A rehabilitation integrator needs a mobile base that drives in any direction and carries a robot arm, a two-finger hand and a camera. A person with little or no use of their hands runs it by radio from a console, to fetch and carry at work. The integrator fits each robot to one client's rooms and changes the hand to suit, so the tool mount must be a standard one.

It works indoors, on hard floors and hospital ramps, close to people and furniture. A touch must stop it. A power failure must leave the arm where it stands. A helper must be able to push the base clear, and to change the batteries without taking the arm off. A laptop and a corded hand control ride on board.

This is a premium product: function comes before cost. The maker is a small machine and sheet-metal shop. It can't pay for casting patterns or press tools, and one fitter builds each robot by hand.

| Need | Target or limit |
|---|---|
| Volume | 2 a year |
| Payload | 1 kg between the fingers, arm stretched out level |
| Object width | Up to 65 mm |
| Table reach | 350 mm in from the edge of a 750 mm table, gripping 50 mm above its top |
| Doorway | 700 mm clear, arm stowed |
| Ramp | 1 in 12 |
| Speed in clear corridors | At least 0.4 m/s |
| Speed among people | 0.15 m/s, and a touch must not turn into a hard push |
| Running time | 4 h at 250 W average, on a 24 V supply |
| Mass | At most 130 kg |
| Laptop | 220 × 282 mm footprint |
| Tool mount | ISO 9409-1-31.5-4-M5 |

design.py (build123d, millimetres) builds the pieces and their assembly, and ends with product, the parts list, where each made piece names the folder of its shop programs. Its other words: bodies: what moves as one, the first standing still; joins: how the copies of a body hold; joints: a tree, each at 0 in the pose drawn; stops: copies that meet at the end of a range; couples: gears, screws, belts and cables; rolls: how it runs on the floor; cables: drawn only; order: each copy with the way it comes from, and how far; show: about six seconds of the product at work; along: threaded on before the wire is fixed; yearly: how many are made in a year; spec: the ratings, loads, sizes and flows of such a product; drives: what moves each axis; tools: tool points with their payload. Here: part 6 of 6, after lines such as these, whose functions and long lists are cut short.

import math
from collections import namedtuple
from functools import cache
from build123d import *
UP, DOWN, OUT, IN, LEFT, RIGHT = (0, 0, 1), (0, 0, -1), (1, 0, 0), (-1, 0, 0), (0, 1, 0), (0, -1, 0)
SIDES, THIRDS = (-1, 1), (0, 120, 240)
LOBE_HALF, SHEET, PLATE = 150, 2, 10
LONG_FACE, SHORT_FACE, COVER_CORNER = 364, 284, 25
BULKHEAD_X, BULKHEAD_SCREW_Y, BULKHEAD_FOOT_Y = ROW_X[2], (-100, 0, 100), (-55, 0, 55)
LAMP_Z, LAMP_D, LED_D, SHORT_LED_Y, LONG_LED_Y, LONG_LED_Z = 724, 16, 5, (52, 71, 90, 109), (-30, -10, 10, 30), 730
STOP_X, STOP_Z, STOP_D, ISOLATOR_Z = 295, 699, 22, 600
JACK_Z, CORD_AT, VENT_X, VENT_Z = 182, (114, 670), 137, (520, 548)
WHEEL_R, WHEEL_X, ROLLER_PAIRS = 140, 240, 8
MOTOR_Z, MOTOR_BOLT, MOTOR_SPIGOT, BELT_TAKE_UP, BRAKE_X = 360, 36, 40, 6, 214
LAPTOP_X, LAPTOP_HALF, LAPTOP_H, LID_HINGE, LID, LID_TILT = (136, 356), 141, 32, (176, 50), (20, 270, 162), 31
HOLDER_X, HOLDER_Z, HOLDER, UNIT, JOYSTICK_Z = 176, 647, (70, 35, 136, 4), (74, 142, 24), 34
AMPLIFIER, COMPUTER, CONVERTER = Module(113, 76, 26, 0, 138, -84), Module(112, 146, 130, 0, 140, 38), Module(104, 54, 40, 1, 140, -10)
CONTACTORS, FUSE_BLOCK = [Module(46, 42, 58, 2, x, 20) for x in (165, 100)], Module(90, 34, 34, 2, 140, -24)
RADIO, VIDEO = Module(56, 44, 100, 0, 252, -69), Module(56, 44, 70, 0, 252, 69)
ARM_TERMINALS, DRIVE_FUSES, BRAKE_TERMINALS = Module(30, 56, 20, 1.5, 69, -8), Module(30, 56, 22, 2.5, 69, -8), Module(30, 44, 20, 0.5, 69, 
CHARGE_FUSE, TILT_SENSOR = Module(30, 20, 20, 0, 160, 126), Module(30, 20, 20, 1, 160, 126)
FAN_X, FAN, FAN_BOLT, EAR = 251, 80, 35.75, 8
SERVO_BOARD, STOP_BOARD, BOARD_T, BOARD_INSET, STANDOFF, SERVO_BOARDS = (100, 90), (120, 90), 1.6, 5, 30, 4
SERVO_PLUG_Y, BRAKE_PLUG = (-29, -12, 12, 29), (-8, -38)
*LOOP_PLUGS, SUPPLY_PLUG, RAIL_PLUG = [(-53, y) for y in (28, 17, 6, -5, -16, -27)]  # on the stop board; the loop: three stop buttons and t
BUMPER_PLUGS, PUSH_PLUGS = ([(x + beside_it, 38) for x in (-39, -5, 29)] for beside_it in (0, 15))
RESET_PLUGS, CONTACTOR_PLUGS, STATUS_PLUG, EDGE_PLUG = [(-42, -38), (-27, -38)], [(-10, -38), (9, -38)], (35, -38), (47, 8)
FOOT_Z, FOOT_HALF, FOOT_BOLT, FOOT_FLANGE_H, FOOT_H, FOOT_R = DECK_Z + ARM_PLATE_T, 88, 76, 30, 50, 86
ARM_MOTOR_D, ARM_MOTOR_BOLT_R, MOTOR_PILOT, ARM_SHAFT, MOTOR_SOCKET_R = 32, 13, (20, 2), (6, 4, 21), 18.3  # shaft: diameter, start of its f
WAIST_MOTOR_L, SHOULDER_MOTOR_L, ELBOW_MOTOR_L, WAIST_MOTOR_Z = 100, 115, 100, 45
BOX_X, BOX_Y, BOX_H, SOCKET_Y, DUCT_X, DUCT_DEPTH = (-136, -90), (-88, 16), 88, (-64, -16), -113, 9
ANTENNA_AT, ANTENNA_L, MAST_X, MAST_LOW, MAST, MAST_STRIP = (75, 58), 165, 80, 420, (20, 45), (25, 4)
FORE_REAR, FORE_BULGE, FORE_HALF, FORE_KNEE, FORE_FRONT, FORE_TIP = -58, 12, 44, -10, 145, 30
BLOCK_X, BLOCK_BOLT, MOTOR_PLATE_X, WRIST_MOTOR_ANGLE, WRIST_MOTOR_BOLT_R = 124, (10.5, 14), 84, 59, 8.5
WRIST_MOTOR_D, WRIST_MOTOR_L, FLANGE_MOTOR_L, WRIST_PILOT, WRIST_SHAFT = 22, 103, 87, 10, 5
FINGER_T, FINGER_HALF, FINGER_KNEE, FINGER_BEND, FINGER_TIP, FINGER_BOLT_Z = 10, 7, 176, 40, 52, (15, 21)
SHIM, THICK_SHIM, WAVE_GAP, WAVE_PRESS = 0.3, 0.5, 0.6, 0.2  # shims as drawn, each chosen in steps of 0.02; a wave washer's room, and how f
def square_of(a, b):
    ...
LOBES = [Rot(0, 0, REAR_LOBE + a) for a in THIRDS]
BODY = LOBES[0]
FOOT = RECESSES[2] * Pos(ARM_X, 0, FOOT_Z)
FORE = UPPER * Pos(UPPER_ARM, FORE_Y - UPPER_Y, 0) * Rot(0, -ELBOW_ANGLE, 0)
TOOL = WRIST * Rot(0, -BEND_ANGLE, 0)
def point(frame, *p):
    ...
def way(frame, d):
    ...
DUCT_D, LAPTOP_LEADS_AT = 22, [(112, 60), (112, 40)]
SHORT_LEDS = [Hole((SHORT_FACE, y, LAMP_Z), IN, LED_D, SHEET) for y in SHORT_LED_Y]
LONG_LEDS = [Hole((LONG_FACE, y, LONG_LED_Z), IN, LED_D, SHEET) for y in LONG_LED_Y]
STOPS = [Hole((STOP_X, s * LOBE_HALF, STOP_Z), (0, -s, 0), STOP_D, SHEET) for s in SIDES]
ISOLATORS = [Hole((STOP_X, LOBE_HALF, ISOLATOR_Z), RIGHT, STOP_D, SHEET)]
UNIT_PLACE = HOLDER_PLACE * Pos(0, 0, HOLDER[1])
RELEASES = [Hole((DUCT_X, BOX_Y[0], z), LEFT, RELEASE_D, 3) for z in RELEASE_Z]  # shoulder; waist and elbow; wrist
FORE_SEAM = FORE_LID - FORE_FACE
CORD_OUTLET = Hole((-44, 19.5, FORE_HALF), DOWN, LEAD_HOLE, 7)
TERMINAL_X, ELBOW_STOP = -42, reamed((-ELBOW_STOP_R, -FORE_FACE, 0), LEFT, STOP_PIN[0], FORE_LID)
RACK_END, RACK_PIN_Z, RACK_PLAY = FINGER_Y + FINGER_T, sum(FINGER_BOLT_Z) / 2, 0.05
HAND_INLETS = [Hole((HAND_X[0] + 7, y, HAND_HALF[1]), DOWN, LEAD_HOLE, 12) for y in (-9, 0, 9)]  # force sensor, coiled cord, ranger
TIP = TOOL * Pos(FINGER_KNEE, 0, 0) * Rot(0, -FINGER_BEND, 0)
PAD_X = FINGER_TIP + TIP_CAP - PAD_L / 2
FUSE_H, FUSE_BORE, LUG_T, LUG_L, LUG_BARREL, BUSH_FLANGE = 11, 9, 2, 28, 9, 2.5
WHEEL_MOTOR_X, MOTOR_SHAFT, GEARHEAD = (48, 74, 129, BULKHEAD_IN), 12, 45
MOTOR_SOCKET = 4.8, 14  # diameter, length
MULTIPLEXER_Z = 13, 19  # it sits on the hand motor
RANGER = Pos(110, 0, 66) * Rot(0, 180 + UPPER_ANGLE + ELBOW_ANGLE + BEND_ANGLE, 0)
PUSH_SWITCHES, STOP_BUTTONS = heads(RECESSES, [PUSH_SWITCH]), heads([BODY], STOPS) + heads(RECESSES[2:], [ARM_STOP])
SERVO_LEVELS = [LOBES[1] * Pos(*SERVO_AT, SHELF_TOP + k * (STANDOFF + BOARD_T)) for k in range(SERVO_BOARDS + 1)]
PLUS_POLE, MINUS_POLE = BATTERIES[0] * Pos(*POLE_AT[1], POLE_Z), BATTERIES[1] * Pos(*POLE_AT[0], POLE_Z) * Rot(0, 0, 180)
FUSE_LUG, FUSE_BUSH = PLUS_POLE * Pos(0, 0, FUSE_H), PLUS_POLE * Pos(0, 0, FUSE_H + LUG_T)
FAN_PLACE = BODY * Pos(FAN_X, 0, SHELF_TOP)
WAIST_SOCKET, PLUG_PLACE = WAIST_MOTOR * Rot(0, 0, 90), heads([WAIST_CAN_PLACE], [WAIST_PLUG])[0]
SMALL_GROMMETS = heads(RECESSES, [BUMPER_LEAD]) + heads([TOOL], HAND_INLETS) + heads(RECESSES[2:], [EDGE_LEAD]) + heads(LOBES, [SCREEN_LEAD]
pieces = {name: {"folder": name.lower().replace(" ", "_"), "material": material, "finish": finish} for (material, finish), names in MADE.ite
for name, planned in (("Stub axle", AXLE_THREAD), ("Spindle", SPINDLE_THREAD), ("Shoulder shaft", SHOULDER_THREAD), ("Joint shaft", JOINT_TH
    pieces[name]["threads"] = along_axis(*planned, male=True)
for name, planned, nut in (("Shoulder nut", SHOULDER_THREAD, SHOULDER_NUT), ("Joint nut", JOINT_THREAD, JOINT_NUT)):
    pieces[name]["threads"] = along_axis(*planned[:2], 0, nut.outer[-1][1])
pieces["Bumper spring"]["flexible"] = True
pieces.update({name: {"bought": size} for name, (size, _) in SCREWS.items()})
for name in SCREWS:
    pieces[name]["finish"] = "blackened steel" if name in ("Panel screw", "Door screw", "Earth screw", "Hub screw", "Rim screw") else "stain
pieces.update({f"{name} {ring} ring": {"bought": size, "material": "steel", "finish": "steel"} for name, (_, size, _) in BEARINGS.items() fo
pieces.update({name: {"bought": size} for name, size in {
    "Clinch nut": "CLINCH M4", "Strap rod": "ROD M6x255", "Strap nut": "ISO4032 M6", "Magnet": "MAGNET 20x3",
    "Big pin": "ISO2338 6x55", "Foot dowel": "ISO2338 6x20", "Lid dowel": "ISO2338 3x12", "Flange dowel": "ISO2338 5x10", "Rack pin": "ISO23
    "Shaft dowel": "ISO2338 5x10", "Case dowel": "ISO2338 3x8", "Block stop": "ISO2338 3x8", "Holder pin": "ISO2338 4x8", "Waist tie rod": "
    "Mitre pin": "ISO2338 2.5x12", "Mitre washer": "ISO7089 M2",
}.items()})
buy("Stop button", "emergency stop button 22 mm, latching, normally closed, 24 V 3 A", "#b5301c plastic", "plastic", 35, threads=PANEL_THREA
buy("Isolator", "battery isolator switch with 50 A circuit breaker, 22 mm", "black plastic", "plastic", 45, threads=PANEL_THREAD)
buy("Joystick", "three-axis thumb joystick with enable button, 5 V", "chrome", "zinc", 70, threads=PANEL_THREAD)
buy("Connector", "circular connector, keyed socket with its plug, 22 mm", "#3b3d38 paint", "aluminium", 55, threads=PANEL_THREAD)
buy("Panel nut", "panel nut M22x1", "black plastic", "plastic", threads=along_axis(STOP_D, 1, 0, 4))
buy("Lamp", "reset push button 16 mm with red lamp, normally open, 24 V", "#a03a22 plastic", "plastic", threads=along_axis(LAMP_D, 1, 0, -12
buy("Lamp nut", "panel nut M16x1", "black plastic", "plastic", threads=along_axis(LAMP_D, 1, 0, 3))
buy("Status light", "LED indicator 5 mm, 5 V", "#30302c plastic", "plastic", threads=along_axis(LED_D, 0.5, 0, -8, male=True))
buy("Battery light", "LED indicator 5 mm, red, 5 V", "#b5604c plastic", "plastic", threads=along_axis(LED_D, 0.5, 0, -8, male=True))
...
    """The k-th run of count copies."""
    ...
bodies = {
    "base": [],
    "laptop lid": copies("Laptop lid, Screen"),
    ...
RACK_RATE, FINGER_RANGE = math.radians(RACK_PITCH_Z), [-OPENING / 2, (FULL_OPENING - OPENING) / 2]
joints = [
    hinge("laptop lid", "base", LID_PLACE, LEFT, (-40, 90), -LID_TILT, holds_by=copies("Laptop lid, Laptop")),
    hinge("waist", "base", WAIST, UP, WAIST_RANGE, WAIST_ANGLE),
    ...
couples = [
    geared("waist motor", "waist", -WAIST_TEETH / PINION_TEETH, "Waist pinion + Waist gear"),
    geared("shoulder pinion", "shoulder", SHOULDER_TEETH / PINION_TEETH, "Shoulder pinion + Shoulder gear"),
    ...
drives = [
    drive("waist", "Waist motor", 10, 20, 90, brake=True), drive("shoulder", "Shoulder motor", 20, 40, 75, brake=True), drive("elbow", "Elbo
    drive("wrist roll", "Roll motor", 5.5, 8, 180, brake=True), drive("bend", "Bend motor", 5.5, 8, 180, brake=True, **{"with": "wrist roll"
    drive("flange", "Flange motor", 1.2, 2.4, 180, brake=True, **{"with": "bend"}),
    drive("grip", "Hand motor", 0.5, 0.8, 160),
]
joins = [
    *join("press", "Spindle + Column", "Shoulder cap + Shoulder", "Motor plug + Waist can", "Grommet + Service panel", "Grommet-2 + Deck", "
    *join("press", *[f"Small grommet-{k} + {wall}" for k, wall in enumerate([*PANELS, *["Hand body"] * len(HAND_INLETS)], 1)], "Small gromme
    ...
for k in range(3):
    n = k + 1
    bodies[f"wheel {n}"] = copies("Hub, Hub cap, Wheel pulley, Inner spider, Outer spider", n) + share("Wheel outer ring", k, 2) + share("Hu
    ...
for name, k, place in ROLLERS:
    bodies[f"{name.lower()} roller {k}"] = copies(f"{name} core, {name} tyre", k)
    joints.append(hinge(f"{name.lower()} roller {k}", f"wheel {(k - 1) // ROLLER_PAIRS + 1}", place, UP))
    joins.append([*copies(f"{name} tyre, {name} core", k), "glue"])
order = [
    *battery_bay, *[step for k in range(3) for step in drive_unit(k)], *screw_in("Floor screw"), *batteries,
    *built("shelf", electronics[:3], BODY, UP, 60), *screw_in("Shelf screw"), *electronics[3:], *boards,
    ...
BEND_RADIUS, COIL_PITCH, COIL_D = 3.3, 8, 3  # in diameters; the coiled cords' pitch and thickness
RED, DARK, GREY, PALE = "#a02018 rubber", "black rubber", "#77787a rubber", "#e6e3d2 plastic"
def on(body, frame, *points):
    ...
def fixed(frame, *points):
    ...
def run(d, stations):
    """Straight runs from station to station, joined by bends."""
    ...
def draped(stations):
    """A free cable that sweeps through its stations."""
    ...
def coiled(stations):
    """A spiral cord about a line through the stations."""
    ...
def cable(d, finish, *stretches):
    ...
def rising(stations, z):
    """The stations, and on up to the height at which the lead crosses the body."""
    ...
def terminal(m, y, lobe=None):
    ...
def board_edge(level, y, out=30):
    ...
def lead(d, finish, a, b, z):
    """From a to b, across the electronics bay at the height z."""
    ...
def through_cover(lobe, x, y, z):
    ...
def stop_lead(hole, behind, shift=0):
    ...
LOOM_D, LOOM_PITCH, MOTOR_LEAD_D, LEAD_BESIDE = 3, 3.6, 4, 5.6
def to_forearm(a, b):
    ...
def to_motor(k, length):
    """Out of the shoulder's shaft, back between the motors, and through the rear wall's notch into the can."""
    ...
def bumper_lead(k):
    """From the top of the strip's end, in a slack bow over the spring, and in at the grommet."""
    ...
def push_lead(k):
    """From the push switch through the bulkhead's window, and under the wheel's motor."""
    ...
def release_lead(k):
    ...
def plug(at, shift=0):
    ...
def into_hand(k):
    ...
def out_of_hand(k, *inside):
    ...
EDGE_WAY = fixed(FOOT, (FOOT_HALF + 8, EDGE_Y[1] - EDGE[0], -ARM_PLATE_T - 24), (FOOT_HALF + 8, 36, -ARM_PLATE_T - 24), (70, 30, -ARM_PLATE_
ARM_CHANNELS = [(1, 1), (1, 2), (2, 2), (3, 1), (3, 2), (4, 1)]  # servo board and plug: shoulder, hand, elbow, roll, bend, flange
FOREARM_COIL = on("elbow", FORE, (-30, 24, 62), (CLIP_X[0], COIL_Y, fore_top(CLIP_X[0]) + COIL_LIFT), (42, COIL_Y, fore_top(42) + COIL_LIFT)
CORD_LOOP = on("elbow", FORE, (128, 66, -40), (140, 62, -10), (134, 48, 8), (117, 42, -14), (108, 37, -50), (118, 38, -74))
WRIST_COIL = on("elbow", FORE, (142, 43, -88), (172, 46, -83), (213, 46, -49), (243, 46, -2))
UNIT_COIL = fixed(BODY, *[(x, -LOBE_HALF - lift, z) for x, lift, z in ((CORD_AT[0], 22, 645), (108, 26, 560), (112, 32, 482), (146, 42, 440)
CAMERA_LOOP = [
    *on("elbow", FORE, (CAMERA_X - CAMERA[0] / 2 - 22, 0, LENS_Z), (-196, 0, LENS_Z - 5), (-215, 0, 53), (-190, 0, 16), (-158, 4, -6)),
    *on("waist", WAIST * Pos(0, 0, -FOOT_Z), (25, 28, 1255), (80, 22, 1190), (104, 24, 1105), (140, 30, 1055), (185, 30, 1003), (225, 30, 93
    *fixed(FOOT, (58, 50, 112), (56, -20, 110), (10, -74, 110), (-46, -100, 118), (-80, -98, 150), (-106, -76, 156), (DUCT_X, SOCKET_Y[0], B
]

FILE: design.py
# Rails: 24 V 50 A from the two batteries in series, through a 60 A fuse on the pole, then the isolator and its breaker to the fuse block.
#   24 V 40 A drive rail: fuse block, both contactors in series, drive fuses. From these, 15 A to each wheel amplifier (12 A peak) and 7.5 A to each servo board (5 A peak).
#   24 V 5 A brake rail: fuse block, the second poles of both contactors, brake terminals. No coasting motor can feed it.
#   24 V 2 A stop rail: fuse block to the stop board. 24 V 2 A release rail: fuse block, brake terminals, release buttons.
#   5 V 8 A and 12 V 3 A: converter to computer, radio, video sender, fan, laptop, camera and sensors.
#   24 V 8 A charging: socket, 10 A charge fuse, the battery's side of the isolator. It charges with the robot off, and its plug opens the stop loop.
#   The arm's encoders are absolute over all their turns, so every joint is known at switch-on; they take their 5 V from the computer.
# Wheel motors and their brakes: wheel amplifiers, by the motor and brake leads. Wheel encoders: computer, by the encoder leads.
# The arm's two motor leads and its four looms plug into the arm terminals, which lead on to the servo boards and the computer.
# Motor, brake and encoder, with rated current: shoulder (2 A) on servo board 1; waist (1.2 A, through the junction box and the motor plug) and elbow (1.2 A) on board 2.
# By a loom each to the terminal block, then a lead each: roll and bend (1.6 A) on board 3, flange (0.9 A) on 4, and the hand (0.2 A, by the coiled cord) on 1.
# Force sensor, ranger, proximity sensors and the hand's potentiometer: multiplexer, then one serial pair by the coiled cord, the hand's loom and the sensor lead to the computer.
# Camera: video sender, by the black loop. Joystick: computer, by its coiled cord. Laptop: computer, by its serial lead.
# Three stop buttons, charging socket, bumper strips, push switches, mast edge, reset buttons and the computer's watchdog pulses: stop board.
# Its relays drop both contactors, which cut drives and brakes apart, and the enable line of every amplifier and servo board (by the brake terminals).
# It restarts only if both mirror contacts show their contactors open, charges the drive rail through a resistor before they close, and reports that rail to the computer.
# An open lead or missing pulses stop the robot. After a stop button only a reset button restarts it; to back away from a touch, the computer may mute one bar alone.
# Each push switch lies in the loop of the bar across its recess, because a bump on that bar sinks it too.
# Release buttons on the junction box: servo boards 1, 2, and 3 with 4. Held down, each lifts those boards' brakes without drive power or computer, so the arm can be led off by hand.
cables = [
    lead(6, RED, fixed(FUSE_LUG, *[(-x, 0, LUG_BARREL / 2) for x in (LUG_L, LUG_L + 20)]) + fixed(BODY, (-8, -8, 284)), stop_lead(ISOLATORS[0], 44, -5)[:2] + fixed(BODY, (150, 55, ISOLATOR_Z)), ISOLATOR_Z),
    lead(6, RED, stop_lead(ISOLATORS[0], 44, 5)[:2] + fixed(BODY, (150, 65, ISOLATOR_Z)), terminal(FUSE_BLOCK, -12), 640),
    lead(6, DARK, fixed(MINUS_POLE, (-LUG_L, 0, LUG_BARREL / 2), (-LUG_L - 21, 0, LUG_BARREL / 2), (-LUG_L - 21, 0, 46)) + fixed(BODY, (-8, 8, 310)), terminal(FUSE_BLOCK, -5), 545),
    lead(6, RED, terminal(FUSE_BLOCK, 12), terminal(CONTACTORS[0], -16), 520),
    lead(6, RED, terminal(CONTACTORS[0], 0), terminal(CONTACTORS[1], 0), 514),
    lead(6, RED, terminal(CONTACTORS[1], -16), terminal(DRIVE_FUSES, -23), 535),
    lead(6, DARK, terminal(FUSE_BLOCK, -2), terminal(DRIVE_FUSES, 23), 527),
    *[lead(3, RED, terminal(*a), terminal(*b), z) for a, b, z in (  # the brake rail, and the release rail
        ((FUSE_BLOCK, 15), (CONTACTORS[0], -8), 528), ((CONTACTORS[0], 8), (CONTACTORS[1], -8), 522), ((CONTACTORS[1], 8), (BRAKE_TERMINALS, 7), 542), ((FUSE_BLOCK, -15), (BRAKE_TERMINALS, 10), 550))],
    lead(4, RED, fixed(LOBES[2], (BULKHEAD_X, LOBE_HALF - 14, JACK_Z), (BULKHEAD_X, LOBE_HALF - 28, JACK_Z), (140, LOBE_HALF - 28, JACK_Z), (140, LOBE_HALF - 28, 300), (14, 24, 300)), terminal(CHARGE_FUSE, -6), 572),
    lead(2.5, GREY, fixed(LOBES[2], (BULKHEAD_X, LOBE_HALF - 14, JACK_Z - 4), (BULKHEAD_X, LOBE_HALF - 28, JACK_Z - 4), (136, LOBE_HALF - 28, JACK_Z - 4), (136, LOBE_HALF - 28, 296), (18, 20, 296)), plug(LOOP_PLUGS[3]), 500),
    lead(6, RED, fixed(BODY, (STOP_X, LOBE_HALF - 44, ISOLATOR_Z - 7), (STOP_X, 84, ISOLATOR_Z - 7), (240, 84, ISOLATOR_Z - 7)), terminal(CHARGE_FUSE, 5), ISOLATOR_Z - 7),
    lead(3, DARK, terminal(CHARGE_FUSE, -1), terminal(FUSE_BLOCK, 1), 580),
    lead(4, RED, terminal(FUSE_BLOCK, 6), terminal(CONVERTER, -20), 556),
    lead(3, RED, terminal(FUSE_BLOCK, -9), plug(SUPPLY_PLUG), 506),
    *[lead(3, GREY, terminal(m, 16), plug(at), 510) for m, at in zip(CONTACTORS[::-1], CONTACTOR_PLUGS)],
    lead(2.5, RED, terminal(DRIVE_FUSES, 19.5), plug(RAIL_PLUG, 2), 494), lead(2.5, GREY, terminal(BRAKE_TERMINALS, 13), plug(RAIL_PLUG, -2), 560),
    lead(4, GREY, terminal(COMPUTER, 66), plug(STATUS_PLUG), 616),
    lead(2.5, GREY, terminal(COMPUTER, 54), terminal(TILT_SENSOR, 4), 653),  # by it the controller holds 0.1 m/s down a ramp
    *[lead(3, GREY, stop_lead(hole, 34), plug(at), 660 + 5 * k) for k, (hole, at) in enumerate(zip(STOPS, LOOP_PLUGS))],
    lead(3, GREY, fixed(STOP_BUTTONS[2], (0, 0, -34), (0, 0, -60)), plug(LOOP_PLUGS[2]), STOP_Z),
    lead(3.5, DARK, EDGE_WAY + fixed(SMALL_GROMMETS[6], (0, 0, 24), (0, 0, -30)), plug(EDGE_PLUG), STOP_Z),
    *[lead(3, GREY, through_cover(lobe, SHORT_FACE - 20, 0, LAMP_Z), plug(at), 696) for lobe, at in zip(LOBES[1:], RESET_PLUGS)],
    *[lead(2, RED, release_lead(k), terminal(BRAKE_TERMINALS, 15.5 + 2.2 * k), 662 - 3 * k) for k in range(len(RELEASES))],
    *[lead(3, RED, terminal(BRAKE_TERMINALS, -6 + 3.2 * k), fixed(level, (*BRAKE_PLUG, 6), (*BRAKE_PLUG, 20), (BRAKE_PLUG[0], -SERVO_BOARD[1] / 2 - 14 - 4 * k, 20)), 600 + 4 * k) for k, level in enumerate(SERVO_LEVELS[1:])],
    lead(4, RED, terminal(CONVERTER, -10), terminal(COMPUTER, 60), 590),
    *[lead(3, RED, terminal(CONVERTER, 6 * k), terminal(m, -12), 582 + 4 * k) for k, m in enumerate((RADIO, VIDEO))],
    *[lead(3, GREY, terminal(COMPUTER, -66 + 6 * k), terminal(m, 0), 578) for k, m in enumerate((RADIO, VIDEO))],
    lead(2.5, RED, terminal(CONVERTER, 14), fixed(FAN_PLACE, (-FAN / 2 + 1, 0, 25)), 594),
    *[lead(4, DARK, source, fixed(BODY, (LAPTOP_X[0], y, 778), (x, y, 778)), 684) for source, (x, y) in zip((terminal(CONVERTER, 21), terminal(COMPUTER, 19)), LAPTOP_LEADS_AT)],
    *[wire for k, lobe in enumerate(LOBES) for wire in (
        lead(5, RED, terminal(DRIVE_FUSES, -16 + 6 * k), terminal(AMPLIFIER, -28, k), 602 + 6 * k),
        lead(3, GREY, terminal(COMPUTER, -52 + 5 * k), terminal(AMPLIFIER, -14, k), 622 + 4 * k),
        lead(6, DARK, terminal(AMPLIFIER, 28, k), fixed(lobe, (WHEEL_MOTOR_X[0], -4, MOTOR_Z), (24, -4, MOTOR_Z)), 486),
        lead(3, GREY, terminal(COMPUTER, -36 + 5 * k), fixed(lobe, (WHEEL_MOTOR_X[0], 8, MOTOR_Z + 10), (34, 8, MOTOR_Z + 10)), 576),
        lead(3, DARK, terminal(AMPLIFIER, 14, k), fixed(lobe, (BRAKE_X + 30, -42, MOTOR_Z), (BRAKE_X + 30, -90, MOTOR_Z), (70, -90, MOTOR_Z), (24, -22, 395)), 474),
        lead(3, RED, terminal(BRAKE_TERMINALS, -18 + 4 * k), terminal(AMPLIFIER, 0, k), 566 + 4 * k),
        lead(3.5, GREY, plug(BUMPER_PLUGS[k]), bumper_lead(k), 530 + 4 * k), lead(2.5, GREY, plug(PUSH_PLUGS[k - 1]), push_lead(k), 544 + 3 * k),
    )],
    *[lead(2, GREY, terminal(COMPUTER, -20 + 3 * k), where, 690) for k, where in enumerate([
        *[through_cover(lobe, h.at[0] - 10, *h.at[1:]) for lobe in LOBES[1:] for h in SHORT_LEDS],
        *[through_cover(BODY, h.at[0] - 10, *h.at[1:]) for h in LONG_LEDS],
    ])],
    *[lead(4, RED, terminal(DRIVE_FUSES, 2 + 5 * k), board_edge(level, SERVO_PLUG_Y[0], 20 + 6 * k), 634 + 5 * k) for k, level in enumerate(SERVO_LEVELS[1:])],
    *[lead(3, GREY, terminal(COMPUTER, 26 + 5 * k), board_edge(level, SERVO_PLUG_Y[3], 20 + 6 * k), 596 + 4 * k) for k, level in enumerate(SERVO_LEVELS[1:])],
    *[cable(2, GREY, run(2, fixed(level, (-12, y + 2, 6), (-12, y + 2, 20), (6 - SERVO_BOARD[0] / 2, y, 20), (6 - SERVO_BOARD[0] / 2, y, 6)))) for level in SERVO_LEVELS[1:] for y in SERVO_PLUG_Y[1:3]],  # the encoders' branches
    lead(4, DARK, terminal(VIDEO, 12), fixed(FOOT, (DUCT_X, SOCKET_Y[0], BOX_H - 16), (DUCT_X, SOCKET_Y[0], 45), (DUCT_X - 5.5, -5.5, 8), (DUCT_X - 5.5, -5.5, -40)), 670),
    lead(4, DARK, board_edge(SERVO_LEVELS[2], SERVO_PLUG_Y[1], 20), fixed(FOOT, (DUCT_X, SOCKET_Y[1], BOX_H - 16), (DUCT_X, SOCKET_Y[1], 52), (DUCT_X - 5.5, 5.5, 24), (DUCT_X - 5.5, 5.5, -40)), 676),
    lead(2.5, DARK, terminal(RADIO, 12), fixed(FOOT, (*ANTENNA_AT, FOOT_FLANGE_H - 8), (*ANTENNA_AT, -7.5), (12, 9.5, -7.5), (DUCT_X, 9.3, -7.5)), 680),
    *[lead(MOTOR_LEAD_D, GREY, terminal(ARM_TERMINALS, -8.5 * SIDES[k]), to_motor(k, length)[::-1], 650) for k, length in enumerate((SHOULDER_MOTOR_L + SHIM, ELBOW_MOTOR_L))],
    *[lead(LOOM_D, GREY, terminal(ARM_TERMINALS, 1.8 * a + 0.9 * b), to_forearm(a, b)[::-1], 640 - b) for a, b in square_of(LOOM_PITCH / 2, LOOM_PITCH / 2)],
    *[lead(3, GREY, terminal(ARM_TERMINALS, -24 + 3 * k if k < 4 else 3 * k), board_edge(SERVO_LEVELS[board], SERVO_PLUG_Y[plug], 12 + 5 * board), 580 + 2 * k) for k, (board, plug) in enumerate(ARM_CHANNELS)],
    lead(3, GREY, terminal(ARM_TERMINALS, 22), terminal(COMPUTER, 48), 612),  # the sensor lead
    cable(4, DARK, run(4, fixed(PLUG_PLACE, (0, 0, -2.5), (0, 0, -4.6)) + fixed(WAIST_SOCKET, (MOTOR_SOCKET_R, 0, MOTOR_SOCKET[1] - WAIST_MOTOR_L)))),

    *[cable(3, DARK, run(3, on("elbow", FORE, (TERMINAL_X + 6, 2, z0), (-31, 2, z0), (rear - 5, y, z), (rear, y, z)))) for z0, (y, z), rear in (
        (14, (6, 17), MOTOR_PLATE_X - WRIST_MOTOR_L), (-14, (6, -17), MOTOR_PLATE_X - WRIST_MOTOR_L), (7, (5, 5), MOTOR_PLATE_X - FLANGE_MOTOR_L))],
    cable(COIL_D, PALE, run(COIL_D, on("elbow", FORE, (CORD_OUTLET.at[0], FORE_SEAM + 26, 8), (*CORD_OUTLET.at[:2], 8), (*CORD_OUTLET.at[:2], FORE_HALF + 6))), coiled(FOREARM_COIL), draped(CORD_LOOP), coiled(WRIST_COIL), draped(on("flange", TOOL, (58, 32, 30), (66, 12, 72), (68, 2, 108), (80, 0, 120), (92, 0, 105), (90, 0, 72), (HAND_INLETS[1].at[0], 0, 50))), into_hand(1)),
    cable(COIL_D, PALE, draped(on("flange", TOOL, (66, -6, 21), (64, -10, 50), (66, -12, 95), (78, -12, 112), (90, -11, 98), (88, -9, 70), (HAND_INLETS[0].at[0], -9, 50))), into_hand(0)),
    cable(COIL_D, PALE, draped(on("flange", TOOL * RANGER, (0, 0, 0), (0, 0, -12)) + on("flange", TOOL, (90, 7, 72), (HAND_INLETS[2].at[0], 9, 52))), into_hand(2)),
    cable(1.5, PALE, run(1.5, on("flange", TOOL, (86, -12, 17), (86, -14, 17), (86, -14, MULTIPLEXER_Z[0])))),  # the cord's motor cores
    *[cable(1.5, PALE, out_of_hand(k, (90, 6 * s, MULTIPLEXER_Z[1]), (90, 6 * s, 27)), draped(on("flange", TOOL, (112, 6 * s, 27), (122, 9 * s, 27)) + on(side, TOOL, (134, s * (RACK_END + 2), 14), (158, s * (RACK_END + 2), 4))
            + on(side, TIP, (10, s * (RACK_END + 1), 0), (FINGER_TIP + 3, s * (RACK_END + 0.7), 0)))) for k, (s, side) in enumerate(((1, "left finger"), (-1, "right finger")))],
    cable(1.5, PALE, out_of_hand(2, (86, 12, 16), (86, 16.3, 16), (86, 16.3, -16), (89, 12, -30)), draped(on("flange", TOOL, (112, 12, -30), (118, 15, -33)) + on("left finger", TOOL, (125, RACK_END - 6, -35), (125, RACK_END + 2, -30), (121, RACK_END + 3, -22)))),
    cable(4, DARK, draped(fixed(PLUG_PLACE, (0, 0, 17), (0, 0, 27)) + fixed(FOOT, (-90, 10, 108), (-100, 12, 134), (-109, -4, 146), (DUCT_X, SOCKET_Y[1], BOX_H + 42)))),
    cable(7, DARK, draped(CAMERA_LOOP)),
    cable(COIL_D, DARK, run(COIL_D, rising(terminal(COMPUTER, -70), CORD_AT[1]) + fixed(BODY, (CORD_AT[0], -110, CORD_AT[1]), (CORD_AT[0], -LOBE_HALF - 16, CORD_AT[1]), (CORD_AT[0], -LOBE_HALF - 16, CORD_AT[1] - 12))), coiled(UNIT_COIL), run(COIL_D, fixed(UNIT_PLACE, (20, -80, 13), (20, -20, 13), (0, 0, 12), (0, JOYSTICK_Z - STOP_D / 2, 12)))),
]

DRIVE_UP = -250
product = {
    "name": "Mobile assistant robot",
    "yearly": 2,
    "pieces": pieces,
    "bodies": bodies,
    "joins": joins,
    "joints": joints,
    "couples": couples,
    "stops": [{"joint": name, "at": end, "between": copies("Rack, Rack pin", k)} for k, name in enumerate(("left finger", "right finger"), 1) for end in FINGER_RANGE],
    "drives": drives,
    "tools": [{"on": "Hand body-1", "at": point(TIP, PAD_X, 0, 0), "payload_kg": 1}],  # between the pads
    "cables": cables,
    "order": order,
    "rolls": {"along": way(BODY, LEFT), "wheels": [["wheel 1", *share("Big tyre, Small tyre", 0, ROLLER_PAIRS)]]},
    "show": [
        {"move": {"roll": DRIVE_UP, **dict.fromkeys(("wheel 2", "wheel 3"), math.degrees(DRIVE_UP / 2 / WHEEL_R))}, "seconds": 1.2},
        {"move": {"waist": -25, "shoulder": -25, "elbow": 30, "bend": -25, "grip": 120}, "seconds": 1.2},
        {"move": {"grip": -110}, "seconds": 0.6},
        {"move": {"shoulder": 25, "elbow": -10, "wrist roll": 60, "bend": 20, "flange": -60}, "seconds": 1.1},
        {"move": {"waist": -110, "shoulder": 0, "elbow": 20, "wrist roll": 0, "flange": 0}, "seconds": 1.4},
        {"move": {"grip": 60}, "seconds": 0.5},
    ],
    "spec": {"grams": 110000, "volts": 24, "watts": 250, "run_hours": 4},
}
